**Background**

Sign shops, display makers and joinery firms cut wood board, plastics, foam and card from full sheets. Many rout on one machine and knife-cut on another, and re-register every sheet between them. They need one CNC router gantry table that does both jobs and changes its own tools.

**Goals**

- Working travel of 1,842 x 3,048 mm, for routing and for oscillating-knife cutting.
- Ten tools stored and changed without an operator.
- At least 6 kW at the cutter, and 20,000 rpm for small cutters.
- Rapid moves at 45 m/min, and 500 N of feed force in any horizontal direction.
- Lost motion on reversal of at most 0.2 mm on the horizontal axes.
- A deck 700 to 950 mm above the floor that carries 400 kg of spread stock. Stock and base board together up to 140 mm high must pass.
- Vacuum hold-down that still works when the sheet covers only part of the deck.

**Constraints**

- Floor space of 4.5 x 3.4 m, including everything that moves.
- Mass of at most 1,700 kg.
- Supply: 400 V three-phase from a 32 A socket, 13 kW; dry air at 6 bar; the customer's vacuum pump on a 50 mm hose.
- It must accept the customer's ISO 30 holders with ER32 nuts (up to 2 kg with tool), knife blades with 6 mm round shanks, and clamps on DIN 508 M8 T-nuts.
- It works among wood dust and chips.
- Stopping to IEC 60204-1, tied to the customer's light curtain. A turning tool must never be released.
- 200 machines a year, at a build cost of at most €40,000 each.

---

**What has to move**

A moving table would carry a 3.05 m sheet through 3.05 m of travel. That needs over 6.1 m of floor, and the brief allows 4.5 m. So the sheet lies still and the gantry moves.

I budget 190 kg for the gantry, 70 for the carriage, 45 for the spindle slide, 20 for the knife slide and 40 for the tool changer: 365 kg along the bed and 135 kg across it. These are estimates until the machine is weighed.

**A base that is light enough**

A cast-iron bed of 1,632 x 3,680 mm averaging 30 mm of metal weighs about 1,300 kg. With some 650 kg of deck, gantry and controls it passes 1,700 kg. I weld the base from S235 box tube instead: two 160 x 160 x 6 side tubes, six 60 x 120 x 5 cross tubes and six legs on levelling feet.

With 400 kg of stock and about 205 kg of deck, each inner cross tube takes about 1,150 N over 1,472 mm. That bends it to less than 10 MPa, so stiffness and access set the sizes. Only the seats for the side beams are milled, in line, after welding.

**The deck is also the vacuum manifold**

A solid aluminium deck 40 mm thick would weigh 1.746 x 3.74 x 0.04 x 2,700 = 705 kg. At about €5/kg that is €3,500 before a slot is cut, and its extra 500 kg would take the machine past 1,700 kg. Eleven extruded 6063 planks at 158.75 mm pitch do the job. Neighbours form the T-slots between them, and their hollow chambers carry the vacuum.

Each plank has its own valve, so a narrow sheet uses only the planks beneath it. The customer's porous board spreads the suction from the 3 mm holes. At 2,200 planks and 4,400 end caps a year, an extrusion die and a cap mould are justified.

**Driving 3 m at 45 m/min**

A 40 mm ball screw with a 36 mm root and 3.6 m between bearings whirls near 760 rpm, even with both ends clamped. With a 40 mm lead it would have to turn at 1,125 rpm. Linear motors would need magnets along both sides, which the cost aim will not bear. I use ground helical racks of module 2, one on each side of the bed and one on the beam.

Each pinion has a 42.4 mm pitch diameter and a 1 kW servo behind a 7:1 gearhead:

- Force: 3.2 N m x 7 / 0.0212 m = 1,057 N, or about 950 N after losses.
- Speed: 45 m/min needs about 2,360 rpm of the motor's 3,000.
- Acceleration along the bed: 1,900 N / 365 kg = 5.2 m/s².

Stopping from 50 m/min at the peak force of 2 x 2,850 N takes about 22 mm. The limit switches trip 40 mm before the buffers. Across the bed the figures are 16 and 22 mm. The rotors' inertia and the switches' delay must still be added.

The bed's rails lie on the outer sides of the side beams, with the rack teeth facing down, so chips fall away. The side beams are too long for the shop's mills, so their seats are ground. The X gearheads are right-angled, which lets the motors stand upright inside shallow covers.

**The beam**

The beam is a 6063 extrusion, 193 mm deep and 170 mm high, with rail and rack seats milled into it. A welded steel box would need seat strips added and milled afterwards.

Counting only a 190 x 136 box with a 166 x 118 hollow, its second moment is 16 million mm⁴. The 135 kg carriage then sags it about 0.16 mm in the middle of the 1,856 mm between uprights. Skimming the base board in place takes out most of that. The uprights are 6061, 25 mm thick beside the rails and 78 mm under the beam, and milled because blocks, drive and beam seat all locate on them.

**Two heads, each with its own Z**

A routing spindle cannot stroke a blade, so the knife gets its own slide, 215 mm to the right. Between limit switches the two heads share 1,886 mm of width.

Each slide has two 20 mm rails and a 20 x 5 ball screw, turned by a 750 W servo with a brake: 2.4 x 2π / 0.005 = 3,016 N, or about 2,600 N after losses. The spindle slide weighs about 440 N. A motor on top of each screw would add its 170 mm length above the head plate, so the motors hang behind the carriage plate and drive through 1:1 belts. If a belt breaks, the motor's brake no longer holds the slide, which can run down onto a hand changing a cutter. Holding the slide then is a need that the design misses. Before release each ball screw must get a power-off brake of its own, on the spindle's side for well over 440 x 0.005 / 2π = 0.35 N m. The hood leaves about 24 mm above each screw's pulley, too little for these brakes, and must be raised. The brakes' size and seat, their supply through both cable chains and the hood's new height still have to be worked out.

The spindle is a bought 7.5 kW, 24,000 rpm unit with an ISO 30 drawbar. In the knife head a crank gives a 3 mm stroke at 8,000 a minute. A moving mass of about 0.18 kg then needs 0.18 x 0.0015 x 838² = 190 N, against the crank roller's 3.1 kN rating. The ram is hollow to keep that force down, and a 3:1 belt steers the blade.

**Where ten tools live**

A rack at the end of the deck would have to fit in the 88 mm of bed travel left over, and a tool change could mean a 3 m trip. A carousel hung on the gantry's left upright is always within the carriage's own travel. It costs about 40 kg of moving mass.

The holders stand in moulded acetal pots on a 130 mm radius. A stepper turns the disc through 5:1, and an air cylinder lifts the holder through a shuttered port to the spindle.

**Materials and processes at 200 a year**

- Drive covers, skirts and trays are laser-cut and bent sheet steel.
- The plates that align beam, carriage and heads are milled 6061, and most are positioned by one round and one diamond pin.
- Only the plank caps, the tool pots and the knife cover are moulded. The knife cover, at 200 a year, is the hardest mould to justify.
- Rails, racks, bearings, motors, spindle and valves are bought.

**Power, cables and stopping**

The cabinet stands inside the base, where it takes no floor space, and every vent has a filter. One energy chain runs along the left of the bed and one behind the beam. Each servo has a single uncut cable.

Stop buttons at both beam ends and the light curtain open a two-channel relay. It first brakes every drive and dumps the air, and then removes torque. The tool-release valve is wired in series with a standstill monitor.

**Assembly and service**

The base is welded, milled, coated and levelled. Planks, cabinet, side beams and rails follow, then uprights, beam, carriage, heads and changer. The drive covers come off with the changer in place, and the plank screws are reached from below through holes in the base's tubes.

**Check against the brief**

- **Travel:** met, 1,886 x 3,136 mm for both heads between limit switches (brackets give the need: 1,842 x 3,048).
- **Ten tools:** met for cutters up to 38 mm across, which is what the lifting cup takes, and under 70 mm long below the nut, to clear the lowered cup; larger ones are changed by hand, if the buyer agrees. Automatic changing is to be tested.
- **Cutter power and speed:** met by rating, 7.5 kW (6) and 24,000 rpm (20,000).
- **Rapids and feed force:** met by calculation, 50 m/min (45) and at least 950 N (500).
- **Lost motion:** not shown yet. Before flexing, 0.04 mm in the mesh, 0.03 in the gearhead and at most 0.04 at the pinion key make 0.11 mm (0.2). In a D10 keyway the loosest 6 h9 key would give 0.23 at the pitch line instead of 0.04, and the sum of 0.30 mm would miss the target. The pinions therefore have P9 keyways, in which that key has only 0.018 mm of play, but they have to be pressed on. Flexing and the key's play in the gearhead's shaft come on top and must be worked out, and each machine is to be measured.
- **Deck:** met, 820 mm high (700 to 950), with 160 mm under the beam (140) and 400 kg carried at under 10 MPa.
- **Part-covered vacuum:** provided for across the deck by eleven zones. Each zone runs the deck's full length, so a short sheet leaves part of it open, and that part must be masked. Leakage and holding force aren't shown; they must be worked out for the customer's pump, then tested.
- **Floor space:** met, 4.06 x 3.04 m swept (4.5 x 3.4).
- **Mass:** about 1,450 kg (1,700) by estimate, not shown until weighed.
- **Supply:** spindle 7.5, servos 4.5 and low-voltage supplies 0.96 make 12.96 kW (13). Losses come on top, so full load misses the limit. The axes never all run at full load, but the controller must be set to cap the draw, which is to be measured.
- **Air:** 6 bar on the 25 mm lift gives 295 N for a 2 kg holder's 20 N; whether it frees the drawbar must be checked with the spindle's maker.
- **Pump hose, holders, blades and clamps:** met by a 50 mm inlet, an ISO 30 spindle, a 6 mm socket and 10 mm T-slots.
- **Dust and stopping:** provided for, to be tested. The curtain's distance, and any fault that could release a turning tool, must first be worked out. Holding a Z slide after its belt breaks is missed.
- **Cost:** not costed; the parts must be priced against €40,000 before release. Extruded planks, racks and the welded base serve it.

The model still lacks the ball-screw brakes and the raised hood.

These weak spots stay open, and the buyer has yet to be asked about the first:

- The rear 600 mm of the deck is out of the tools' reach, and the planks are 1,746 mm wide, so the outer 48 mm of the travel at each side has no vacuum beneath it.
- The chain behind the beam swings about 370 mm past the beam's left end at a tool change, so the light curtain must cover that space.
- Both Z axes can drive a tool into the deck, so the controller must limit them by measured tool length.
- Play at the ram's key lets the blade turn about 0.2° either way; a slot closer than 8.1 mm would cut that.
- Neither horizontal axis has a holding brake; the risk assessment must settle whether one is needed.
- Long sheet parts do not fit the tumbler, so their edges are brushed by hand.
- Guide and bearing lives still need checking against suppliers' ratings before release.

design.py (build123d, millimetres) builds the pieces and their assembly, and ends with product, the parts list, where each made piece names the folder of its shop programs. Part 1 of 7:

FILE: design.py
"""X runs across the bed (the machine's Y), y along it (the machine's X), z up. The origin is on the floor under the deck's middle."""
import math
from functools import cache

from build123d import *


# ---- Screws
PITCH = {3: 0.5, 4: 0.7, 5: 0.8, 6: 1, 8: 1.25, 10: 1.5, 12: 1.75, 20: 2.5}
CLEAR = {3: 3.4, 4: 4.5, 5: 5.5, 6: 6.6, 8: 9, 10: 11}
HEAD = {3: 5.5, 4: 7, 5: 8.5, 6: 10, 8: 13, 10: 16}
BUTTON = {4: (7.6, 2.2), 5: (9.5, 2.75), 6: (10.5, 3.3)}
COUNTERBORE = {3: 6.5, 4: 8, 5: 10, 6: 11, 8: 15, 10: 18}
WASHER = {3: (3.2, 7, 0.5), 5: (5.3, 10, 1), 6: (6.4, 12, 1.6), 8: (8.4, 16, 1.6)}
NUT = {"ISO4032 M6": (6, 10, 5.2), "ISO4035 M8x1": (8, 13, 4), "ISO4035 M10x1": (10, 16, 5)}  # thread, across flats, height
CLINCH = {4: (5.4, 7.9), 5: (6.4, 8.7)}  # self-clinching nuts: hole, body
SHEET, THICK_SHEET = 2, 3  # each is bent to an inside radius of its thickness
SHEET_GAP = 0.3  # to each side of a bent cover; its screws draw the flanges up

# ---- Fits
SEAT_GRIP, SHAFT_GRIP, BUSH_GRIP = 0.02, 0.01, 0.04  # interference: a bearing in aluminium (M7), one on a ground shaft (k5); a wrapped bush or a spigot
SLIP, GLUE_PLAY, END_FLOAT = 0.02, 0.04, 0.3  # play: a shaft in a pulley, one in retaining compound; along the axis
DOWEL_HOLE, PIN_HOLE = 7.97, 4.98  # undersize reamers
DOWEL, DOWEL_DEPTH = (8, 30), 16  # pressed half way into one piece, and a sliding fit in the other
DIAMOND = (7.94, 1, 6)  # the head of a pair's second pin: over its lands, their width, its waist; the holes' distance may differ by 0.2
SENSOR_GAP, BELT_SLOT = 1, 4
SEAT_STOCK, SHOULDER = 1, 3  # each rail and rack seat is cut from this stock on its extrusion, with a shoulder that the rail is pushed against
SIDE_STOCK, RELIEF = 0.4, 1  # the side beams are longer than the mills, so their seats are finished on the slideway grinder
FLAG, FLAG_SCREW_X = (70, 16, 8), 25  # the steel cams that keep a limit sensor made from its trip point to the end of the buffer's stroke

# ---- Deck
DECK_L, DECK_Z = 3740, 820
PLANKS, PLANK_PITCH, PLANK_H = 11, 158.75, 40
PLANK_X = [(i - (PLANKS - 1) / 2) * PLANK_PITCH for i in range(PLANKS)]
PLANK_Z = DECK_Z - PLANK_H
SLOT_MOUTH, SLOT_W, SLOT_LIP, SLOT_DEPTH = 10, 18, 9, 17  # DIN 650 T-slot 10 for DIN 508 M8 nuts, half in each plank
PLANK_SKIN, PLANK_WALL, PLANK_BOSS = 4, 3, (28, 20)
CHAMBER_X = (PLANK_PITCH - SLOT_W) / 2 - PLANK_WALL
VACUUM_HOLE, VACUUM_GRID = 3, (70, 240, 2, 15)  # they feed the user's porous MDF board or cutting mat, which is fixed in the slots and spreads the vacuum
CAP_W, CAP_T, CAP_PLUG, CAP_PLAY = 136, 3, 8, 0.4
END_Y = DECK_L / 2 + CAP_T
MANIFOLD, MANIFOLD_WALL, MANIFOLD_L, MANIFOLD_Y, PORT_Y = 80, 5, 1660, 960, 520
VALVE_SOCKET = (20, 28, 18)  # thread, outside, length
VACUUM_SWITCH_X = 420
INLET_D, INLET_WALL, INLET_L = 50, 3, 80  # for a 50 mm pump hose

# ---- Base
TUBE, TUBE_WALL, TUBE_R, TUBE_L = 160, 6, 8, 3680
BASE_X, TUBE_Z = 816, 500  # outer face and underside of the side tubes
TUBE_X, TUBE_TOP, TUBE_CAP = BASE_X - TUBE / 2, TUBE_Z + TUBE, 6
TIE_W, TIE_WALL, TIE_Y = 80, 5, (-1460, 0, 1460)
CROSS_W, CROSS_WALL, CROSS_L, CROSS_END, CROSS_LEDGE = 60, 5, 1696, 12, 3  # the ends are milled on the weldment, with a ledge for the side beams
CROSS_H = PLANK_Z - TUBE_TOP
CROSS_Y = [(i - 2.5) * 720 for i in range(6)]
ACCESS = 18  # holes through which the plank screws are reached
LEG, LEG_WALL, LEAN, LEG_X, LEG_Y = 150, 6, 4, 741, 1429  # the legs lean in toward the floor; middle of their tops
SLOPE = math.tan(math.radians(LEAN))
FOOT_H, SOLE_T = 14, 20
LEG_H = TUBE_Z - FOOT_H - SOLE_T
LOW_W, LOW_H, LOW_WALL, LOW_R, LOW_Z, LOW_X, LOW_Y = 50, 100, 6, 9, 85, 750, 1435  # middles of the low rails
LOW_TOP = LOW_Z + LOW_H / 2
LEG_FACE = LEG / 2 / math.cos(math.radians(LEAN)) + (TUBE_Z - LOW_Z) * SLOPE
LOW_SIDE_L, LOW_CROSS_L = LEG_Y - LEG_FACE - LEG / 2, 2 * (LEG_X - LEG_FACE)
BEARER, BEARER_X, BEARER_L = 50, (-605, -220), LOW_Y - LOW_W
SKIRT_BACK, SKIRT_LIP, SKIRT_Z, SKIRT_H = 44, 34, 141, 357
SKIRT_SCREW_Z, SKIRT_SCREW_IN = (286, 356), 20
FINGER_NOTCH, CABLE_WINDOW = (125, 95, 18), (100, 290, 75)
APRON_W, APRON_Z, APRON_TOP = 1686, 511, 700
APRON_SCREWS = [(s * (BASE_X - 20), z) for s in (-1, 1) for z in (TUBE_Z + 28, TUBE_TOP - 28)]
GAUGE_D, GAUGE_X, GAUGE_Z = 63, (496, 572), 607
SWITCH, SWITCH_AT, REGULATOR, REGULATOR_AT = (90, 70, 60), (230, 545), 44, (480, 545)  # main switch and air regulator, on the right side tube
DUMP, DUMP_Y, RESET = (44, 44, 48), 380, (70, 70, 56)  # the air's dump valve beside them, and the reset station
FASCIA_T, EAR_X, EAR_Z = 10, 993, (726, 764)

# ---- Guides and racks: profile rails to ISO 12090, module 2 helical racks
RAIL25, RAIL20, RAIL_PITCH = (23, 22, 6), (20, 17.5, 5), 60  # width, height, screw
WIDE25 = (70, 36, 84, 57, 45, 8)  # block: width, height over all, length, holes across and along, thread
SLIM25, SLIM20 = (48, 40, 84, 35, 35, 6), (44, 30, 77, 32, 36, 5)
GUIDE_PLAY, GUIDE_POSITION = 1, 0.7  # rails and racks are sold with holes this much over their screws; the zone in which the jig keeps the threads for them
RACK, RACK_PITCH, RACK_HOLE = 24, 120, 13  # section, screw pitch, screws behind the pitch line
MODULE, TEETH, HELIX, PINION_W, BACKLASH = 2, 20, 19.528, 22, 0.04
PINION_R = MODULE * TEETH / math.cos(math.radians(HELIX)) / 2
RACK_OFF, GEAR_RATIO = 12, 7  # from the gearhead's face to the rack
GEAR, GEAR_PILOT, GEAR_PCD, GEAR_SHAFT, GEAR_L, ELBOW_AT, ELBOW_UP = 80, 60, 70, 20, 85, 99, 75
SERVO, SERVO_PILOT, SERVO_PCD, SERVO_SHAFT, SERVO_SHAFT_L, SERVO_FLANGE = 80, 70, 90, 19, 38, 8
SERVO_L, BRAKE_SERVO_L = 140, 170
MOTOR_PLATE, MOTOR_PLATE_HOLES, MOTOR_PLATE_BORE, MESH_SLOT = (132, 94, 10), (110, 60), 48, 6
NIP_X, NIP_Y, NIP_Z = (32, 54), (-30, 14), 45  # the guard over an X pinion: wall and foot, lower and upper edge, top

# ---- Side beams, which carry the X rails
SIDE_IN, SIDE_OUT, SIDE_Z = CROSS_L / 2 + CROSS_END, 945, 686
STEP_Z, LEDGE_IN, LEDGE_OUT, LEDGE_Z = 762, 876, 925, 802
SIDE_WALLS = (8, 12, 6)  # inner, outer, the rest
X_RAIL_L, X_RAIL_Z, X_RACK_L, X_RACK_Z = 3644, 748, 3600, 690
SIDE_SCREW_Y, SIDE_SCREW_Z = 15, 724  # between rack and rail, where a key reaches them with both in place
FASCIA_SCREWS = [(SIDE_OUT - 7, SIDE_Z + 8), (SIDE_OUT - 7, STEP_Z - 7)]
BUFFER_X, BUFFER_D, BUFFER_L = 984, 30, 80  # beside the rail
X_SENSOR_Y, X_SENSOR_Z, X_WARNING = -55, 790, 40  # a limit trips this far before the buffer, and a braked stop takes 22
TOUCH_Y, TOUCH_H, TOUCH_GLAND_Z = 1250, 16, 730  # the tool length sensor on the right ledge, under the deck's level
REGISTER_X, REGISTER_Y, REGISTER = 888, (-1130, -510), (20, 24)  # brass pins on the right ledge, against which a sheet is squared

# ---- X cable chain, its tray and its supports
TRAY_X, TRAY_W, TRAY_Z, TRAY_H, TRAY_Y = -925, 150, 40, 42, (-78, 1458)
TRAY_WINDOW, TRAY_WINDOW_Y = (56, 85), [180 + 158 * i for i in range(8)]
TRAY_BRACKET_Y, TRAY_BRACKET_W, BRACKET_T = (-165, 260, 1206), 80, 6
BOX_Y, BOX_L, BOX_H, BOX_LIP = -165, 170, 92, 24
CONDUIT_D, CONDUIT_BORE, CONDUIT_R, CONDUIT_Y = 50, 42, 58, (-205, -135)
SUPPORT_Y, SUPPORT_Z, SUPPORT_TOP, SUPPORT_OUT, SUPPORT_L, SUPPORT_W = (-895, 25), 531, 575, 148, 170, 100
X_CHAIN, X_CHAIN_X, X_CHAIN_END, X_CHAIN_LOOP = (60, 56), -892, -50, 1310  # each end from the middle of base and gantry
CHAIN_END_L = 50

# ---- Gantry; y counts from its middle
GANTRY_Y = 855
UPRIGHT_IN, UPRIGHT_T, UPRIGHT_L, UPRIGHT_Z, SHOULDER_Z = 928, 25, 330, 610, 810
UPRIGHT_X = SIDE_OUT + WIDE25[1]
UPRIGHT_OUT = UPRIGHT_X + UPRIGHT_T
X_BLOCK_Y, DRIVE_Z = 110, X_RACK_Z - PINION_R
STRIKER_IN, STRIKER_T, STRIKER_Z = 971, 20, (645, 800)  # on the uprights' edges, they meet the buffers while the blocks have 62 of rail ahead
X_TRAVEL = END_Y - BUFFER_L - STRIKER_T - UPRIGHT_L / 2
SEAT_T, FLOOR_T = 20, 10
COVER_X, COVER_Y = (1158, 1206), (UPRIGHT_L / 2 - 1, 85)  # corners of the drive cover
GUARD_L, GUARD_H, GUARD_W = 80, 28, 74
BEAM_X, BEAM_L, BEAM_Z, BEAM_FRONT, BEAM_REAR = -100, 2548, 980, -90, 100
BEAM_H, BEAM_SEAT, BEAM_TROUGH, RIDGE_W, BEAM_WALL = 170, 146, 136, 33, 12
BEAM_FACE = BEAM_FRONT + SEAT_STOCK  # the lower rail's seat stands proud of it
SEAT_Z = BEAM_Z - SEAT_T
SEAT_SCREWS = [(x, y) for x in (UPRIGHT_IN + 17, UPRIGHT_OUT - 17) for y in (-62, 62)]
SEAT_DOWELS = [((UPRIGHT_IN + UPRIGHT_OUT) / 2, y) for y in (-30, 30)]
BEAM_SCREWS = [(x, y) for x in (1030, 1150) for y in (-62, 62)]
BEAM_DOWELS = [(x, 0) for x in (1030, 1150)]
CABLE_HOLE, RISER, FLOOR_HOLE = 60, (1085, 46), (1105, 105)  # cable ways in the seat and the floor
END_PLATE_T, END_PLATE_Y, STOP_Z = 6, (-102, 108), 1059
END_SCREWS = [(y, z) for y in (BEAM_FRONT + 6, BEAM_REAR - 6) for z in (BEAM_Z + 14, BEAM_Z + 126)]
Y_RAIL_L, Y_RACK_L, LOW_RAIL_Z, TOP_RAIL_Y = 2544, 2400, 1010, 75
Y_RACK_Y = BEAM_FRONT + RIDGE_W + RACK - MODULE
Y_BUFFER, Y_BUFFER_PAD, Y_BUFFER_Z = (56, 26, 24), 24, 1062  # a steel base with a pad on its inner end
Y_TRAY_X, Y_TRAY_Z, Y_TRAY_OUT = (-1374, 130), 1003, 230
Y_CHAIN, Y_CHAIN_Y, Y_CHAIN_START, Y_CHAIN_LOOP, Y_CHAIN_EXIT = (76, 32), 184, -150, -945, 40
Y_TRAY_SCREWS = [(Y_TRAY_X[0] + 60 + 320 * i, Y_TRAY_Z + 48) for i in range(5)]

# ---- Carriage; x counts from the spindle's axis
CARRIAGE_X, Y_TRAVEL, STATION, TOOL_Y = 216, (-1200, 945), 215, -300
STATIONS = (0, STATION)
PLATE_T, CHEEK_T, HEAD_T = 20, 16, 16
PLATE_REAR = BEAM_FRONT - SLIM25[1]
PLATE_FRONT = PLATE_REAR - PLATE_T
INSIDE_X, PLATE_Z, PLATE_TOP = (-179, 327), 984, 1455
SADDLE_Z, SADDLE_REAR = BEAM_Z + BEAM_SEAT + WIDE25[1], 138
SADDLE_TOP = SADDLE_Z + PLATE_T
HEAD_Z, HEAD_REAR = 1408, 85
Y_BLOCK_X, Y_DRIVE_X, Y_DRIVE_Y = (-105, 160), STATION / 2, Y_RACK_Y + PINION_R
STOP_PIN_X, STOP_PIN, STOP_SPIGOT = (-60, 92), (24, 36), (20, 19)
Y_SENSORS, Y_WARNING = [(-120, 25), (0, 25)], 22  # one for each end; it trips this far before the buffer, and a braked stop takes 16
Y_BUFFER_X = [end + pin + side * (STOP_PIN[0] + Y_BUFFER[0]) / 2 for end, pin, side in zip(Y_TRAVEL, STOP_PIN_X, (-1, 1))]
CHEEK_X = (INSIDE_X[0] + CHEEK_T / 2, INSIDE_X[1] - CHEEK_T / 2)
CHEEK_Y, CHEEK_Z, CHEEK_DOWEL_Y, SADDLE_DOWEL_X = (-95, 45), (1230, 1360), (-25, -45), (-130, 265)
SADDLE_SCREW_X, HEAD_SCREW_X = (-150, -110, 85, 130, 310), (-130, -46, 85, 130, STATION + 46)
SLOT, SILL_Z, SCREW_Y, Z_BELT = 72, 1040, -145, 80  # the ball screw's slot
Z_RAIL_X, Z_RAIL_L, Z_RAIL_Z = 75, 460, 1225
Z_PULLEY_TEETH, LEAD, NUT_Z, NUT_BLOCK = 24, 5, 1200, (60, 40)
Z_SENSOR = (45, 1440)
HOOD_FRONT, HOOD_REAR, HOOD_TOP, HOOD_CREASE, HOOD_SLANT, HOOD_HEM = -170, 143, 1522, -62, 30, 1170
HOOD_EAVES = HOOD_TOP - (HOOD_CREASE - HOOD_FRONT) * math.tan(math.radians(HOOD_SLANT))
HOOD_X = (INSIDE_X[0] - SHEET_GAP, INSIDE_X[1] + SHEET_GAP)
HOOD_LEG, HOOD_FLANGE, FLANGE_SPACER = 43, 81, (CLEAR[5], 16, PLATE_FRONT - HOOD_FRONT - SHEET)
HOOD_HOLES = [(-92, 34, 26), (-92, 96, 30), (102, 34, 26), (100, 92, 30), (148, 92, 30), (268, 52, 14)]  # x, down the slant, size
HOOD_VENTS = [(x, down, 8) for x in (-128, 68) for down in (36, 58, 80)]
STRAP_X, STRAP_W, STRAP_LEG, STRAP_SCREWS = (-128, 86), 24, 40, (-30, 112)  # screws: y on the top, distance down the slant
LOOP_D, LOOP_FOOT, LOOP_TOP, GLAND_Y = 24, (STATION + 35, -40), 1756, -228
SHELF_T, SHELF_X, Y_CHAIN_END = 8, (-160, -90), -120
LEAD_HOLE = 36  # where the knife's lead passes through the head plate
DUCT, DUCT_WALL, DUCT_Z, DUCT_FLANGE = (15, 64, 78), 2, 1326, (30, 92, 4)  # it takes the spindle's leads between the slides

# ---- Z slides and heads; heights as drawn
Z_UP, Z_DOWN, KNIFE_DOWN = 132, 122, 95
SLIDE_W, SLIDE_Z, SLIDE_TOP, Z_BLOCK_Z = 194, 1005, 1335, (1171, 1281)
SLIDE_REAR = PLATE_FRONT - SLIM20[1]
SLIDE_FRONT = SLIDE_REAR - PLATE_T
MOUNT_Z, MOUNT_X, KNIFE_MOUNT_X = (1040, 1105, 1226), 66, 44
MOUNT_DOWEL_Z, SPINDLE_DOWEL_Z, KNIFE_DOWEL_Z = (1040, 1180), (1090, 1260), (1015, 1065, 1125, 1155)
SPINDLE_W, SPINDLE_REAR, SPINDLE_FRONT, SPINDLE_Z, SPINDLE_TOP = 110, 55, 60, 1022, 1310
GAUGE_LINE, HOLDER_L, COWL_D, COWL_H = 998, 55, 148, 66
CUTTER_D, CUTTER_OUT = 12, 50
SPINDLE_SCREWS = [(x, z) for x in (-35, 35) for z in (1070, 1165, 1265)]
KNIFE_W, KNIFE_REAR, KNIFE_FRONT, KNIFE_Z, KNIFE_TOP, KNIFE_R, KNIFE_WALL, DRAFT = 116, -250, -430, 995, 1258, 50, 3, 1
KNIFE_HEM, SHUT_OFF = 6, 3  # the cover's open lower edge starts this far under its mount, and leans so that the mould's halves shut cleanly
BLOCK_W, QUILL_Z, QUILL_TOP, STEER_T, STEER_BELT = 64, 1005, 1075, 8, 70.3
NOSE_D, NOSE_Z, RAM_D, BLADE_SCREW_Z = 30, 920, 12, 931
CRANK_Z, THROW, CRANK_FACE, CRANK_SEAT = 1140, 1.5, -346, (18, 26)  # the bearing's seat, from the motor's face
KNIFE_SCREWS = [(x, z) for x in (-22, 22) for z in (QUILL_Z + 12, QUILL_TOP - 22, CRANK_Z - 20, CRANK_Z + 20)]
RAM_Z, RAM_PLAY, RAM_HEAD, BUSH = NOSE_Z + 2, 0.03, (30, 22, 16.04), (14, 15)  # head: across, long, gap for the roller
RAM_BORE, QUILL_BORE, BUSH_Z = (9.5, 112), 13, (NOSE_Z + 20, QUILL_TOP + 13)
BLADE_SHANK, BLADE_L, BLADE_ACCESS = (6, 15), 35, 7
KEY, KEY_Z, KEY_FLOOR, KEY_SLOT = (8, 16, 11), 968, 3, (8.1, 21)  # the ram's sliding key: wide, long, high; its slot in the quill
HOME_Z, HOME_NOTCH = 1027, (8, 14, 2)  # a notch in the quill, in line with the key, gives the blade's direction
CRANK_SIZE, CRANK_BORE, ROLLER = (20 - GLUE_PLAY, 23), 12, (5, 16, 12)
BALANCE = (36, 12, 11.5)  # the crank's weight, for the roller and half the ram: across, thick, its flat
COVER_SCREW_Z, POST_W, POST_T = (1008, 1155), 30, 8
POST_ENDS = (3, COVER_SCREW_Z[1] + 10 - KNIFE_Z)

# ---- Tool changer; x and y count from the drum's axis
DRUM_X, DRUM_R, DRUM_Z, DRUM_TOP, LID_T = -1300, 190, 455, 815, 12
LID_Z, DRUM_FLOOR = DRUM_TOP - LID_T, DRUM_Z + FLOOR_T
DRUM_PLAY = 0.35  # between the wall and the discs that it wraps
WALL_NOTCH = LID_T + 22  # the leads pass under the lid
DOOR_X, DOOR_W, DOOR_GAP = -196, 104, 17  # the wall ends this many degrees to each side of the door
DRUM_SCREWS = (75, 110, 145, 215, 250, 285)  # degrees
CASE_X, CASE_Y, CASE_Z, ARM_T, ARM_H = 290, -138, 505, 16, 160
BACK_Y, BACK_X = -UPRIGHT_L / 2 - TOOL_Y, (160, -DRUM_X - STRIKER_IN)  # it is the fourth striker
BACK_SCREW_Z, BACK_DOWEL_Z, ARM_SCREW_Z = (660, 785), (690, 755), (675, 760)
TOOLS, TOOL_R, PORT_D, LIFT = 10, 130, 58, 225
HUB_D, HUB_Z, DISC_Z, DISC_T, DISC_R, HUB_PCD = 72, 492, 657, 10, 96, 60
SHAFT_SPACER, SHAFT_THREAD, CUP = (25.2, 31, HUB_Z - DRUM_FLOOR), 20, (43, 39, 20)  # cup: across, bore (for cutters to 38), floor
FORK_SCREW_R, FORK_T, FORK_H, FORK_BORE = (62, 78), 4, 30, 50.4
INDEX_TEETH, INDEX_BELT, HAT_H = (90, 18), 119, 35
SHUTTER_X, SHUTTER_T, SHUTTER_OPEN, INDEX_SENSOR = 222, 3, 60, (25, 43)
SHUTTER_SENSOR, TOOL_EYE, TOOL_EYE_Z, SIGHT_HOLE = (212, -59), (16, 20, 20), 737, 14  # they see the open shutter, and a holder at the port
WINDOW_D, WINDOW_AT = 40, (54, 34)  # with the glass off, a key reaches each fork's screws

# ---- Cabinet inside the base; u runs along it, v up
CABINET_X, CABINET_Y, CABINET_L, CABINET_H, CABINET_D, CABINET_LIP = -320, -795, 1000, 352, 260, 25
RUNNER_W, RUNNER_T, RUNNER_U, DOOR_SEAL = 50, 6, 450, 2  # the runners reach out to screws in the open
CABINET_Z = LOW_TOP + RUNNER_T
VENT, VENT_PITCH, DOOR_VENTS, FILTER = (10, 110), 16, [(u, 235) for u in (-330, 330)], (124, 14)  # slots too narrow for a finger, each set under a filter
DIN_V, DIN_L = 65, 900
INVERTER, RESISTOR, SERVO_DRIVE, SMALL_DRIVE = (210, 310, 250), (60, 335, 30), (60, 160, 170), (34, 118, 76)  # wide, high, deep
INVERTER_AT, RESISTOR_AT, STAND_OFF = (250, 180), (-260, 200), 10  # both are sealed, and hang in the open air off the cabinet's back
SERVO_DRIVE_AT, SMALL_DRIVE_AT = [(400 - 75 * i, 222) for i in range(5)], [(20 - 42 * i, 222) for i in range(3)]
MOTION_BOARD, MOTION_AT, VALVE_BOARD, VALVE_BOARD_AT = (150, 170, -25), (-185, 240), (160, 100), (-365, 240)  # wide, high, and a middle row of screws
BOARD_T, BOARD_INSET, SPACER_L = 1.6, 5, 10
DIN_UNITS = {"Breaker": (400, 54, 85, 70), "Contactor": (343, 55, 85, 100), "Mains filter": (278, 70, 100, 90), "Drive breaker": (213, 54, 85, 70), "Control breaker": (157, 54, 85, 70),
             "Safety relay": (105, 45, 100, 112), "Standstill monitor": (68, 24, 100, 112), "Supply 24 V": (15, 70, 105, 115), "Supply 48 V": (-65, 70, 105, 115),
             "Terminal row": (-270, 320, 60, 48)}  # u, wide, high, deep


# ======================================================================== modelling helpers

TURN = {"+x": Rot(0, 90, 0), "-x": Rot(0, -90, 0), "+y": Rot(-90, 0, 0), "-y": Rot(90, 0, 0), "+z": Rot(0, 0, 0), "-z": Rot(180, 0, 0)}
CUT = Mode.SUBTRACT


def spots(way, points):
    """Places on a face that looks this way: holes go in there, and screw heads bear there."""
    return [Pos(*p) * TURN[way] for p in points]


def sunk(places, depth):
    return [p * Pos(0, 0, -depth) for p in places]


def behind(places, t):
    """The same places, on the far face of a plate."""
    return [p * TURN["-z"] for p in sunk(places, t)]


def within(frames, places):
    return [f * p for f in (frames if isinstance(frames, list) else [frames]) for p in places]


def grid(a, b, z=0):
    return [(i * a / 2, j * b / 2, z) for i in (-1, 1) for j in (-1, 1)]


def ring(pcd, count, z=0, start=45):
    return [(*polar(pcd / 2, start + 360 * i / count), z) for i in range(count)]


def polar(r, degrees):
    return r * math.cos(math.radians(degrees)), r * math.sin(math.radians(degrees))


def row(length, pitch):
    count = round(length / pitch)
    return [(i - (count - 1) / 2) * pitch for i in range(count)]


def both(half):
    """A closed outline from its right half."""
    return [*half, *[(-p[0], *p[1:]) for p in reversed(half) if p[0]]]


def outline(points, *holes):
    """A face through (x, y) or (x, y, corner radius), less the holes given in the same way."""
    with BuildSketch() as face:
        for corners, mode in ((points, Mode.ADD), *((h, CUT) for h in holes)):
            area = sum(a[0] * b[1] - a[1] * b[0] for a, b in zip(corners, [*corners[1:], corners[0]]))
            Polygon(*[p[:2] for p in (corners if area > 0 else corners[::-1])], align=None, mode=mode)
            for r in {p[2] for p in corners if len(p) > 2 and p[2]}:
                fillet([face.vertices().sort_by_distance((*p[:2], 0))[0] for p in corners if p[2:] == (r,)], r)
    return face.sketch


def hexagon(across):
    return [polar(across / math.sqrt(3), 60 * i) for i in range(6)]


def rectangle(x0, x1, y0, y1, r=0):
    return [(x0, y0, r), (x1, y0, r), (x1, y1, r), (x0, y1, r)]


def box_section(w, h, wall, r=TUBE_R):
    return outline(rectangle(-w / 2, w / 2, -h / 2, h / 2, r), rectangle(wall - w / 2, w / 2 - wall, wall - h / 2, h / 2 - wall, r - wall))


def folded(corners, t):
    """The section of a bent sheet: one face runs through the corners, and the metal lies to its left."""
    points = [Vector(*p) for p in corners]
    ways = [(b - a).normalized() for a, b in zip(points, points[1:])]
    near, far = [], []
    for p, a, b in zip(points, [ways[0], *ways], [*ways, ways[-1]]):
        q, turn = p + Vector(-a.Y - b.Y, a.X + b.X) * (t / (1 + a.dot(b))), a.cross(b).Z
        radii = (0, 0) if abs(turn) < 1e-6 else (2 * t, t) if turn > 0 else (t, 2 * t)
        near.append((p.X, p.Y, radii[0]))
        far.append((q.X, q.Y, radii[1]))
    return outline(near + far[::-1])


def prism(section, axis, start, end, mode=Mode.ADD):
    """Extrudes a section along an axis. It is drawn in (y, z) for x, in (x, z) for y and in (x, y) for z."""
    plane, way = {"x": (Plane.YZ.offset(start), (1, 0, 0)), "y": (Plane.XZ.offset(-start), (0, 1, 0)), "z": (Plane.XY.offset(start), (0, 0, 1))}[axis]
    extrude(plane * (outline(section) if isinstance(section, list) else section), end - start, dir=way, mode=mode)


def flange(a, b, height, t, angle=90):
    """Bends a flange up from a sheet that lies on z = 0, to the left of the line a to b; that line is the bend's outer corner."""
    a, b = Vector(*a), Vector(*b)
    along = (b - a).normalized()
    section = folded([(-3 * t, 0), (0, 0), polar(height, angle)], t)
    extrude(Plane(a, x_dir=(along.Y, -along.X, 0), z_dir=-along) * section, (b - a).length, dir=along)


def block(x0, x1, y0, y1, z0, z1, mode=Mode.ADD):
    with Locations(((x0 + x1) / 2, (y0 + y1) / 2, (z0 + z1) / 2)):
        Box(abs(x1 - x0), abs(y1 - y0), abs(z1 - z0), mode=mode)


def boss(places, d, height):
    with Locations(*places):
        Cylinder(d / 2, height, align=(Align.CENTER, Align.CENTER, Align.MIN))


def pilot(place, d, height):
    """A spigot with a lead-in."""
    turned([(0, 0), (d / 2, 0), (d / 2, height - 0.5), (d / 2 - 0.5, height), (0, height)], place)


def turned(profile, place=Location(), mode=Mode.ADD):
    """Revolves (radius, z) about the z of the place."""
    revolve(place * (Plane.XZ * outline(profile)), Axis(place), mode=mode)


def drill(places, d, depth):
    with Locations(*places):
        Cylinder(d / 2, depth, align=(Align.CENTER, Align.CENTER, Align.MAX), mode=CUT)


def clear(places, size, depth):
    drill(places, CLEAR[size], depth)


def counterbore(places, size, depth, sink=None):
    drill(places, CLEAR[size], depth)
    drill(places, COUNTERBORE[size], sink or size + 1)


def countersink(places, size, depth):
    drill(places, CLEAR[size], depth)
    with Locations(*places):
        Cone(0, 1.12 * size, 1.12 * size, align=(Align.CENTER, Align.CENTER, Align.MAX), mode=CUT)


def tap(places, size, depth):
    """A blind thread, with the tap drill's run-out under it. A thread through a wall is drill() at its size."""
    drill(places, size, depth)
    drill(places, size - PITCH[size], depth + 2 * PITCH[size])


def slot(places, width, length, depth):
    """Long holes, along the y of each place."""
    with BuildSketch(*places) as holes:
        SlotOverall(length, width, rotation=90)
    extrude(holes.sketch, -depth, mode=CUT)


def lead_in(places, d, size=0.5):
    with Locations(*places):
        Cone(d / 2 - size, d / 2 + size, 2 * size, align=(Align.CENTER, Align.CENTER, Align.MAX), mode=CUT)


def hex_socket(top, across, depth):
    extrude(Plane.XY.offset(top) * outline(hexagon(across)), -depth, mode=CUT)


def saw_off(z, mitre, bevel, keep):
    split(bisect_by=Plane((0, 0, z), z_dir=(-mitre, -bevel, 1)), keep=keep)


# ======================================================================== frames and shared hole patterns

SIDES = [Rot(0, 0, 0), Rot(0, 0, 180)]  # the right side and, turned about, the left
GANTRY = Pos(0, GANTRY_Y, 0)
ENDS = within(GANTRY, SIDES)
CARRIAGE = GANTRY * Pos(CARRIAGE_X, 0, 0)
HEADS = [CARRIAGE * Pos(x, 0, 0) for x in STATIONS]
CHANGER = GANTRY * Pos(DRUM_X, TOOL_Y, 0)
PANEL = Location(Plane((CABINET_X - THICK_SHEET, CABINET_Y, CABINET_Z), x_dir=(0, -1, 0), z_dir=(-1, 0, 0)))

# A drive's z runs out along its shaft and its y toward the rack.
X_DRIVE = Location(Plane((UPRIGHT_X, 0, DRIVE_Z), x_dir=(0, -1, 0), z_dir=(-1, 0, 0)))
Y_DRIVE = Location(Plane((Y_DRIVE_X, Y_DRIVE_Y, SADDLE_Z), x_dir=(1, 0, 0), z_dir=(0, 0, -1)))
DRIVES = [*within(ENDS, [X_DRIVE]), CARRIAGE * Y_DRIVE]
ALONG_RACK = (-GANTRY_Y, GANTRY_Y, CARRIAGE_X + Y_DRIVE_X - BEAM_X)  # each pinion from its rack's middle
RACKS = [d * Pos(-s, PINION_R, RACK_OFF) for d, s in zip(DRIVES, ALONG_RACK)]
PINIONS = [d * Rot(0, 0, math.degrees(s / PINION_R)) for d, s in zip(DRIVES, ALONG_RACK)]
ELBOW = Pos(0, ELBOW_UP, -ELBOW_AT) * Rot(90, 0, 0)
INLINE = Pos(0, 0, -GEAR_L)
SERVOS = [DRIVES[0] * ELBOW, DRIVES[1] * ELBOW, DRIVES[2] * INLINE]
Z_SERVOS = within(HEADS, [Pos(0, SCREW_Y + Z_BELT, HEAD_Z) * Rot(0, 0, 180)])

# A rail lies along its x, and stands up along its z.
X_RAIL = Location(Plane((SIDE_OUT, 0, X_RAIL_Z), x_dir=(0, 1, 0), z_dir=(1, 0, 0)))
LOW_RAIL = Pos(0, BEAM_FRONT, LOW_RAIL_Z) * TURN["-y"]
TOP_RAIL = Pos(0, TOP_RAIL_Y, BEAM_Z + BEAM_SEAT)
Z_RAILS = [Location(Plane((x, PLATE_FRONT, Z_RAIL_Z), x_dir=(0, 0, 1), z_dir=(0, -1, 0))) for x in (-Z_RAIL_X, Z_RAIL_X)]
X_BLOCKS = [X_RAIL * Pos(y, 0, 0) for y in (-X_BLOCK_Y, X_BLOCK_Y)]
LOW_BLOCKS, TOP_BLOCKS = ([rail * Pos(x, 0, 0) for x in Y_BLOCK_X] for rail in (LOW_RAIL, TOP_RAIL))
Z_BLOCKS = [rail * Pos(z - Z_RAIL_Z, 0, 0) for rail in Z_RAILS for z in Z_BLOCK_Z]


def rail_holes(length, z=0):
    return spots("+z", [(x, 0, z) for x in row(length, RAIL_PITCH)])


def rack_holes(length):
    return spots("-z", [(x, RACK_HOLE, 0) for x in row(length, RACK_PITCH)])


def block_holes(size, above=0):
    return spots("+z", grid(size[4], size[3], size[1] + above))


def local(frame, places):
    """The places as seen from a piece that stands at this frame."""
    return within(frame.inverse(), places)


CORNER_TILT = Location((0, 0, 0), (-1, 1, 0), math.degrees(math.atan(math.sqrt(2) * SLOPE)))
CORNERS = [(1, 1, 0), (-1, 1, 90), (-1, -1, 180), (1, -1, 270)]
CORNER_LEGS = [Pos(i * LEG_X, j * LEG_Y, TUBE_Z) * Rot(0, 0, turn) * CORNER_TILT for i, j, turn in CORNERS]
MIDDLE_LEGS = within(SIDES, [Pos(LEG_X, 0, TUBE_Z) * Rot(0, LEAN, 0)])
SOLES = [*(Pos(i * (LEG_X - LEG_H * SLOPE), j * (LEG_Y - LEG_H * SLOPE), FOOT_H) for i, j, _ in CORNERS), *within(SIDES, [Pos(LEG_X - LEG_H * SLOPE, 0, FOOT_H)])]
LEG_EDGE = LEG / 2 - SKIRT_SCREW_IN
CORNER_HOLES = spots("-y", [(LEG_EDGE, -LEG / 2, z - TUBE_Z) for z in SKIRT_SCREW_Z]) + spots("-x", [(-LEG / 2, LEG_EDGE, z - TUBE_Z) for z in SKIRT_SCREW_Z])
MIDDLE_HOLES = [p for way, y in (("+y", LEG / 2), ("-y", -LEG / 2)) for p in spots(way, [(LEG_EDGE, y, z - TUBE_Z) for z in SKIRT_SCREW_Z])]
SKIRT_SCREWS = sunk(within(CORNER_LEGS, CORNER_HOLES) + within(MIDDLE_LEGS, MIDDLE_HOLES), -SHEET - SHEET_GAP)


def skirt_frame(leg, turn):
    """x along the skirt, y up its slope, z outward; leg is how far out the legs' tops stand."""
    out = leg + (LEG / 2 - SKIRT_BACK) / math.cos(math.radians(LEAN)) - (TUBE_Z - SKIRT_Z) * SLOPE
    return Rot(0, 0, turn) * Location(Plane((out, 0, SKIRT_Z), x_dir=(0, 1, 0), z_dir=(1, 0, -SLOPE)))


SIDE_SKIRT, END_SKIRT = skirt_frame(LEG_X, 0), skirt_frame(LEG_Y, 90)
MANIFOLD_PORTS = spots("-y", [(x, -MANIFOLD / 2, 0) for x in PLANK_X])
PLANK_PORT = spots("-z", [(0, PORT_Y, 0)])
VACUUM_HOLES = within(Pos(0, 0, PLANK_H), GridLocations(*VACUUM_GRID).locations)
SIDE_SCREWS = spots("+x", [(SIDE_IN, y + s * SIDE_SCREW_Y, SIDE_SCREW_Z) for y in CROSS_Y for s in (-1, 1)])
# Both X sensors trip at the rear, where the gantry squares itself, and only the right one at the front.
X_FLAGS = [Location(Plane((LEDGE_OUT, s * (X_TRAVEL - X_WARNING + FLAG[0] / 2) + X_SENSOR_Y, X_SENSOR_Z), x_dir=(0, 1, 0), z_dir=(1, 0, 0))) for s in (-1, 1)]
FLAG_HOLES = spots("+z", [(s * FLAG_SCREW_X, 0, 0) for s in (-1, 1)])
MAIN_SWITCH = Location(Plane((BASE_X, *SWITCH_AT), x_dir=(0, 1, 0), z_dir=(1, 0, 0)))
SWITCH_EARS = spots("+z", [(s * (SWITCH[0] / 2 + 8), 0, 0) for s in (-1, 1)])
AIR_UNIT = Location(Plane((BASE_X, *REGULATOR_AT), x_dir=(0, 1, 0), z_dir=(1, 0, 0)))
AIR_EARS = spots("+z", [(s * (REGULATOR / 2 + 8), 0, 0) for s in (-1, 1)])
DUMP_VALVE = Location(Plane((BASE_X, DUMP_Y, REGULATOR_AT[1]), x_dir=(0, 1, 0), z_dir=(1, 0, 0)))
TOUCH, TOUCH_SCREWS = Pos((LEDGE_IN + LEDGE_OUT) / 2, TOUCH_Y, LEDGE_Z), spots("+z", [(0, y, 0) for y in (-24, 24)])
TOUCH_GLAND = spots("-x", [(SIDE_IN, TOUCH_Y, TOUCH_GLAND_Z)])
REGISTERS = spots("+z", [(REGISTER_X, y, LEDGE_Z) for y in REGISTER_Y])
SUPPORT_HOLES = spots("-x", [(0, y, SUPPORT_TOP - SUPPORT_Z - 12) for y in (-38, 38)])
SUPPORTS = [Pos(-BASE_X, y, SUPPORT_Z) for y in SUPPORT_Y]
TRAY_BRACKETS = [Pos(-LOW_X - LOW_W / 2, y, TRAY_Z) for y in TRAY_BRACKET_Y]
BRACKET_HOLES = spots("-x", [(0, y, LOW_Z + 20 - TRAY_Z) for y in (-18, 18)])
BRACKET_SEATS = spots("+z", [(TRAY_X + LOW_X + LOW_W / 2 + x, 0, 0) for x in (-38, -8)])
X_CHAIN_R = (UPRIGHT_Z - FLOOR_T - SHELF_T - X_CHAIN[1] - TRAY_Z - THICK_SHEET) / 2
X_CHAIN_AT = Location(Plane((X_CHAIN_X, X_CHAIN_LOOP, TRAY_Z + THICK_SHEET + X_CHAIN[1] / 2 + X_CHAIN_R), x_dir=(0, -1, 0), z_dir=(0, 0, 1)))
X_CHAIN_RUNS = (X_CHAIN_LOOP - X_CHAIN_END, X_CHAIN_LOOP - GANTRY_Y - X_CHAIN_END)
Y_CHAIN_R = (SADDLE_TOP + SHELF_T - Y_TRAY_Z - SHEET) / 2
Y_CHAIN_AT = GANTRY * Pos(Y_CHAIN_LOOP, Y_CHAIN_Y, Y_TRAY_Z + SHEET + Y_CHAIN[1] / 2 + Y_CHAIN_R)
Y_CHAIN_RUNS = (Y_CHAIN_START - Y_CHAIN_LOOP, CARRIAGE_X + Y_CHAIN_END - Y_CHAIN_LOOP)


def chain_holes(size):
    return spots("-z", [(-15, side * (size[0] / 2 - 4), -size[1] / 2) for side in (-1, 1)])


X_CHAIN_ENDS = within(X_CHAIN_AT, [Pos(X_CHAIN_RUNS[0], 0, -X_CHAIN_R), Pos(X_CHAIN_RUNS[1], 0, X_CHAIN_R) * Rot(180, 0, 0)])
Y_CHAIN_ENDS = within(Y_CHAIN_AT, [Pos(Y_CHAIN_RUNS[0], 0, -Y_CHAIN_R), Pos(Y_CHAIN_RUNS[1], 0, Y_CHAIN_R)])
X_CHAIN_HOLES, Y_CHAIN_HOLES = within(X_CHAIN_ENDS, chain_holes(X_CHAIN)), within(Y_CHAIN_ENDS, chain_holes(Y_CHAIN))
BOX = Pos(TRAY_X, BOX_Y, TRAY_Z)
BOX_SCREWS = spots("+z", grid(TRAY_W - 2 * BOX_LIP + 14, BOX_L - 36, BOX_H))
CONDUITS = [Pos(TRAY_X + 8, y, TRAY_Z + BOX_H) for y in CONDUIT_Y]

UPRIGHT = Pos(UPRIGHT_X, 0, UPRIGHT_Z)
MESH_SCREWS = spots("-z", grid(*MOTOR_PLATE_HOLES))
GEAR_SCREWS = spots("+z", ring(GEAR_PCD, 4))
SERVO_SCREWS = spots("-z", ring(SERVO_PCD, 4))
NIP_SCREWS = spots("+z", [(s * (NIP_X[1] - 8), sum(NIP_Y) / 2, MOTOR_PLATE[2] + SHEET) for s in (-1, 1)])
COLLAR_SCREW = spots("+x", [(4, 15.5, 12)])  # across the slit of a gearhead's input hub
FLOOR_SCREWS = spots("-z", [(UPRIGHT_X + UPRIGHT_T / 2, y, UPRIGHT_Z) for y in (-145, -85, 85, 145)])
JACK = spots("-z", [(UPRIGHT_X - MOTOR_PLATE[2] / 2, 0, UPRIGHT_Z - FLOOR_T)])
GUARD_HOLES = spots("-y", [(x, 0, GUARD_H - 9) for x in (-24, 24)])
GUARDS = [Pos((UPRIGHT_IN + UPRIGHT_OUT) / 2, 0, SHOULDER_Z - 3) * turn * Pos(0, -UPRIGHT_L / 2, 0) for turn in SIDES]
BACK_SCREWS = [p for way, y in (("-y", -1), ("+y", 1)) for p in spots(way, [(UPRIGHT_X + UPRIGHT_T / 2, y * UPRIGHT_L / 2, z) for z in BACK_SCREW_Z])]
BACK_DOWELS = spots("+y", [(UPRIGHT_X + UPRIGHT_T / 2, UPRIGHT_L / 2, z) for z in BACK_DOWEL_Z])
UPRIGHT_PINS = within(ENDS, [Pos(x, y, SEAT_Z) for x, y in SEAT_DOWELS]) + within(ENDS[1], BACK_DOWELS)
STRIKERS = [Pos(STRIKER_IN, y, STRIKER_Z[0]) for y in (-UPRIGHT_L / 2 - STRIKER_T, UPRIGHT_L / 2)]
JUNCTION = (84, 70, 96)  # wide, high, deep


def box_ears(size):
    return spots("+z", [(0, y * (size[1] / 2 + 8), 0) for y in (-1, 1)])


JUNCTION_EARS = box_ears(JUNCTION)
GANTRY_JUNCTION = Location(Plane((UPRIGHT_OUT, FLOOR_HOLE[1], 775), x_dir=(0, 1, 0), z_dir=(1, 0, 0)))
CARRIAGE_JUNCTION = Pos(115, 95, SADDLE_TOP) * Rot(0, 0, 90)
X_SENSOR = spots("+x", [(UPRIGHT_OUT, X_SENSOR_Y, X_SENSOR_Z)])
CHAIN_ARM_SCREWS = spots("-z", [(x, -X_CHAIN_END - 19, UPRIGHT_Z - FLOOR_T) for x in (1025, 1060)])


def cover_screws(z):
    """Three for the drive cover, and two for the plate that closes its flank."""
    return (spots("-y", [(COVER_X[0] - 25, -COVER_Y[0], z)]) + spots("+x", [(COVER_X[1], y, z) for y in (-50, 50)]),
            spots("+y", [(x, COVER_Y[0], z) for x in (UPRIGHT_OUT + 25, COVER_X[0] - 25)]))


LOW_COVER_SCREWS, HIGH_COVER_SCREWS = cover_screws(UPRIGHT_Z - FLOOR_T / 2), cover_screws(SEAT_Z + SEAT_T / 2)
COVER_SCREWS, FLANK_SCREWS = (low + high for low, high in zip(LOW_COVER_SCREWS, HIGH_COVER_SCREWS))
BEAM_PINS = spots("+z", [(x, y, BEAM_Z) for x, y in BEAM_DOWELS])
BEAM = Pos(BEAM_X, 0, BEAM_Z)
END_HOLES = spots("+x", [(BEAM_X + BEAM_L / 2, y, z) for y, z in END_SCREWS]) + spots("-x", [(BEAM_X - BEAM_L / 2, y, z) for y, z in END_SCREWS])
Y_FLAGS = [Pos(end + x + s * (FLAG[0] / 2 - Y_WARNING), y, BEAM_Z + BEAM_TROUGH) for end, (x, y), s in zip(Y_TRAVEL, Y_SENSORS, (-1, 1))]
Y_BUFFERS = [Pos(x, BEAM_FACE, Y_BUFFER_Z) * TURN["-y"] * turn for x, turn in zip(Y_BUFFER_X, SIDES)]
BUFFER_HOLES = spots("+z", [(x, 0, 0) for x in (-20, -4)])
Y_TRAY_HOLES = spots("+y", [(x, BEAM_REAR, z) for x, z in Y_TRAY_SCREWS])

PLATE, SADDLE, HEAD_PLATE = Pos(0, PLATE_FRONT, PLATE_Z), Pos(0, 0, SADDLE_Z), Pos(0, 0, HEAD_Z)
AT_STATIONS = [Pos(x, 0, 0) for x in STATIONS]
SADDLE_SCREWS = spots("-y", [(x, PLATE_FRONT, SADDLE_Z + PLATE_T / 2) for x in SADDLE_SCREW_X])
HEAD_SCREWS = spots("-y", [(x, PLATE_FRONT, HEAD_Z + HEAD_T / 2) for x in HEAD_SCREW_X])
CHEEKS = [Pos(x, PLATE_REAR, SADDLE_TOP) for x in CHEEK_X]
CHEEK_FRONT = spots("-y", [(0, 0, z - SADDLE_TOP) for z in CHEEK_Z])
CHEEK_UNDER = spots("-z", [(0, y - PLATE_REAR, 0) for y in CHEEK_Y])
CHEEK_OVER = spots("+z", [(0, y - PLATE_REAR, HEAD_Z - SADDLE_TOP) for y in CHEEK_Y])
CHEEK_PINS = [Pos(0, y - PLATE_REAR, z) for y, z in zip(CHEEK_DOWEL_Y, (0, HEAD_Z - SADDLE_TOP))]
SADDLE_PINS = spots("-y", [(x, PLATE_REAR, SADDLE_Z + PLATE_T / 2) for x in SADDLE_DOWEL_X])
SIDE_PANEL_HOLES = [(y, SADDLE_TOP + 22) for y in (-65, 100)]
STOP_PINS = spots("+y", [(x, PLATE_REAR, Y_BUFFER_Z) for x in STOP_PIN_X])
SILL_SCREWS = spots("+z", [(x, PLATE_FRONT + PLATE_T / 2, SILL_Z) for x in (-26, 26)])
SUPPORT_SCREWS = spots("-z", ring(50, 4))  # FK15 screw support
NUT_SCREWS = spots("+z", [(*polar(23.5, a), 0) for a in (45, 135, 225, 315)])  # DIN 69051 nut flange
NUT_BLOCK_SCREWS = spots("-y", [(x, SLIDE_REAR, NUT_Z + z) for x, z in ((-22, 10), (22, 10), (0, 28))])
SLANT = Pos(0, HOOD_CREASE, HOOD_TOP) * Rot(HOOD_SLANT, 0, 0)
STRAP_HOLES = [Pos(0, STRAP_SCREWS[0], HOOD_TOP), SLANT * Pos(0, -STRAP_SCREWS[1], 0)]
STRAP_FOOT = spots("+z", [(0, STRAP_LEG + 22, HEAD_Z + HEAD_T)])
STRAPS = [Pos(x, 0, 0) for x in STRAP_X]
LOOP_GLAND = Pos(*LOOP_FOOT, HOOD_TOP)
SHELF_SCREWS = spots("+z", [(x, SADDLE_REAR - 14, SADDLE_TOP) for x in (SHELF_X[0] + 15, SHELF_X[1] - 15)])
FLANGE_SCREW = spots("-y", [(INSIDE_X[0] + 45, PLATE_FRONT, PLATE_Z + 22)])
SPINDLE_DUCT, KNIFE_CABLE = Pos(STATION / 2, PLATE_REAR, DUCT_Z) * TURN["-y"], Pos(STATION + 10, 35, HEAD_Z + HEAD_T)
DUCT_SCREWS = spots("-z", [(0, s * (DUCT_FLANGE[1] / 2 - 6), 0) for s in (-1, 1)])

SLIDE = Pos(0, SLIDE_FRONT, SLIDE_Z)
MOUNT_SCREWS = spots("-y", [(x, SLIDE_FRONT, z) for x in (-MOUNT_X, MOUNT_X) for z in MOUNT_Z])
KNIFE_MOUNT_SCREWS = spots("-y", [(x, SLIDE_FRONT, z) for x in (-KNIFE_MOUNT_X, KNIFE_MOUNT_X) for z in MOUNT_Z[::2]])
SPINDLE_BACK = TOOL_Y + SPINDLE_REAR
SPINDLE_HOLES = spots("+y", [(x, SPINDLE_BACK, z) for x, z in SPINDLE_SCREWS])
SLIDE_PINS, SPINDLE_PINS = spots("-y", [(0, SLIDE_FRONT, z) for z in MOUNT_DOWEL_Z]), spots("+y", [(0, SPINDLE_BACK, z) for z in SPINDLE_DOWEL_Z])
KNIFE_PINS = spots("+y", [(0, KNIFE_REAR, z) for z in KNIFE_DOWEL_Z])
RAM_KEY, QUILL_SENSOR = Pos(0, TOOL_Y - KEY_FLOOR, KEY_Z) * TURN["-y"], Pos(BLOCK_W / 2, TOOL_Y, HOME_Z) * TURN["+x"]
SPINDLE = Pos(0, TOOL_Y, GAUGE_LINE)
QUILL, CRANK_BLOCK = Pos(0, TOOL_Y, QUILL_Z), Pos(0, TOOL_Y, CRANK_Z)
KNIFE_HOLES = spots("+y", [(x, KNIFE_REAR, z) for x, z in KNIFE_SCREWS])
STEER_SCREWS = spots("+z", [(x, TOOL_Y + y, QUILL_TOP) for x in (-24, 24) for y in (-24, 32)])
STEER_MOTOR = Pos(0, TOOL_Y - STEER_BELT, QUILL_TOP)
NEMA17, NEMA23, SHAFT_FLAT = (42, 22, 31, 5), (57, 38.1, 47.14, 8), 0.5  # frame, pilot, holes, shaft
STEER_MOTOR_SCREWS = spots("+z", grid(NEMA17[2], NEMA17[2], STEER_T))
POST_Y = KNIFE_FRONT + KNIFE_WALL
POST_SCREWS = spots("-y", [(x, POST_Y, QUILL_TOP + STEER_T / 2) for x in (-8, 8)])

COVER_HOLES = spots("-y", [(0, POST_Y, z) for z in COVER_SCREW_Z])
CRANK_MOTOR = Pos(0, CRANK_FACE, CRANK_Z) * TURN["+y"]

LID = Pos(0, 0, LID_Z)
ARM_X = CASE_X - SHEET - ARM_T
LID_SCREWS = spots("+z", [(ARM_X + ARM_T / 2, y, LID_Z) for y in (-110, 0, 80)] + [(x, BACK_Y - PLATE_T / 2, LID_Z) for x in (180, 240)])
ARM_SCREWS = spots("+y", [(ARM_X + ARM_T / 2, BACK_Y - PLATE_T, z) for z in ARM_SCREW_Z])
CASE_SCREWS = spots("+x", [(CASE_X - SHEET, y, LID_Z - ARM_H / 2 + z) for y in (-100, 70) for z in (-55, 45)])
WALL_SCREWS = [Rot(0, 0, a) * Pos(DRUM_R - SHEET, 0, z) * TURN["+x"] for z in (LID_Z + LID_T / 2, DRUM_Z + FLOOR_T / 2) for a in DRUM_SCREWS]
DOOR_SCREWS = spots("-x", [(DOOR_X + SHEET, y, z) for z in (LID_Z + LID_T / 2, DRUM_Z + FLOOR_T / 2) for y in (-32, 32)])
WINDOW_SCREWS = spots("+z", ring(WINDOW_D + 12, 4, start=0))
SHUTTER_SCREWS = spots("-z", [(SHUTTER_X, y, LID_Z) for y in (-29, 29)])
HAT = Pos(0, INDEX_BELT, DRUM_FLOOR)
HAT_SCREWS, HAT_HOLES = spots("+z", grid(120, 32)), spots("+z", grid(NEMA23[2], NEMA23[2], HAT_H))
HUB_SCREWS = spots("+z", ring(HUB_PCD, 4, start=0))
STATION_TURNS = [Rot(0, 0, 360 * i / TOOLS) for i in range(TOOLS)]
FORK_SCREWS = spots("+z", [(r, 0, DISC_Z + DISC_T) for r in FORK_SCREW_R])
VALVE_BANK = Location(Plane((ARM_X, -40, LID_Z - 110), x_dir=(0, -1, 0), z_dir=(-1, 0, 0)))
VALVE_SCREWS = spots("+z", [(x, 0, 0) for x in (-42, 42)])
TOOL_SENSOR = Location(Plane((ARM_X, 0, TOOL_EYE_Z), x_dir=(0, 0, 1), z_dir=(-1, 0, 0)))
RUNNERS = [Pos(0, CABINET_Y + y, LOW_TOP) for y in (-RUNNER_U, RUNNER_U)]
CABINET_FEET = spots("+z", [(x, runner.position.Y, LOW_TOP) for x in BEARER_X for runner in RUNNERS])
DOOR = Pos(0, 0, CABINET_D - THICK_SHEET + DOOR_SEAL)
DOOR_HOLES = spots("+z", [(u, v, CABINET_D - THICK_SHEET) for u in (-450, 0, 450) for v in (CABINET_LIP - 8, CABINET_H - CABINET_LIP + 8)])


def ears(size):
    """The two fixing holes of a drive that stands on the cabinet's back wall."""
    return spots("+z", [(0, s * (size[1] / 2 - 5), 0) for s in (-1, 1)])


def board_holes(size):
    return spots("+z", [(i * (size[0] / 2 - BOARD_INSET), y, 0) for i in (-1, 0, 1) for y in (BOARD_INSET - size[1] / 2, *size[2:], size[1] / 2 - BOARD_INSET)])


DRIVE_HOLES = [p for size, places in ((SERVO_DRIVE, SERVO_DRIVE_AT), (SMALL_DRIVE, SMALL_DRIVE_AT)) for u, v in places for p in within(Pos(u, v, 0), ears(size))]
INVERTER_ON, RESISTOR_ON = Pos(*INVERTER_AT, -THICK_SHEET - STAND_OFF) * Rot(0, 180, 0), Pos(*RESISTOR_AT, -THICK_SHEET - STAND_OFF) * Rot(0, 180, 90)
INVERTER_EARS = spots("+z", grid(INVERTER[0] - 40, INVERTER[1] - 12))
BACK_HOLES = sunk(within(INVERTER_ON, INVERTER_EARS) + within(RESISTOR_ON, ears(RESISTOR)), STAND_OFF)
DIN_HOLES = spots("+z", [(u, DIN_V, 0) for u in (8 - DIN_L / 2, -105, DIN_L / 2 - 8)])
BOARD_HOLES = within(Pos(*MOTION_AT, 0), board_holes(MOTION_BOARD)) + within(Pos(*VALVE_BOARD_AT, 0), board_holes(VALVE_BOARD))
CABINET_ENDS = [PANEL * Pos(s * CABINET_L / 2, CABINET_H / 2, CABINET_D / 2 - THICK_SHEET) * Rot(0, s * 90, 0) for s in (1, -1)]
FAN_AT, FAN_HOLES = (0, 90), 105  # 120 mm fan
FILTER_HOLES = spots("+z", grid(FAN_HOLES, FAN_HOLES))
GLANDS = spots("+z", [(x, v - CABINET_H / 2, THICK_SHEET) for v in (45, 89, 133) for x in (-66, -22, 22, 66)])
REDUCER_H = 6  # a thin lead's gland stands on a reducer

# Earth points, on bare metal; each lug's barrel lies along its x
CABINET_EARTH, DOOR_EARTH = Pos(-395, 150, 0), DOOR * Pos(-200, 130, 0) * TURN["-z"]
BASE_EARTH = Pos(BEARER_X[1], CABINET_Y - CABINET_L / 2 - 55, LOW_TOP) * Rot(0, 0, 180)
GANTRY_EARTH, CARRIAGE_EARTH = Pos(UPRIGHT_OUT, 135, 880) * TURN["+x"], Pos(250, 125, SADDLE_TOP) * Rot(0, 0, 180)
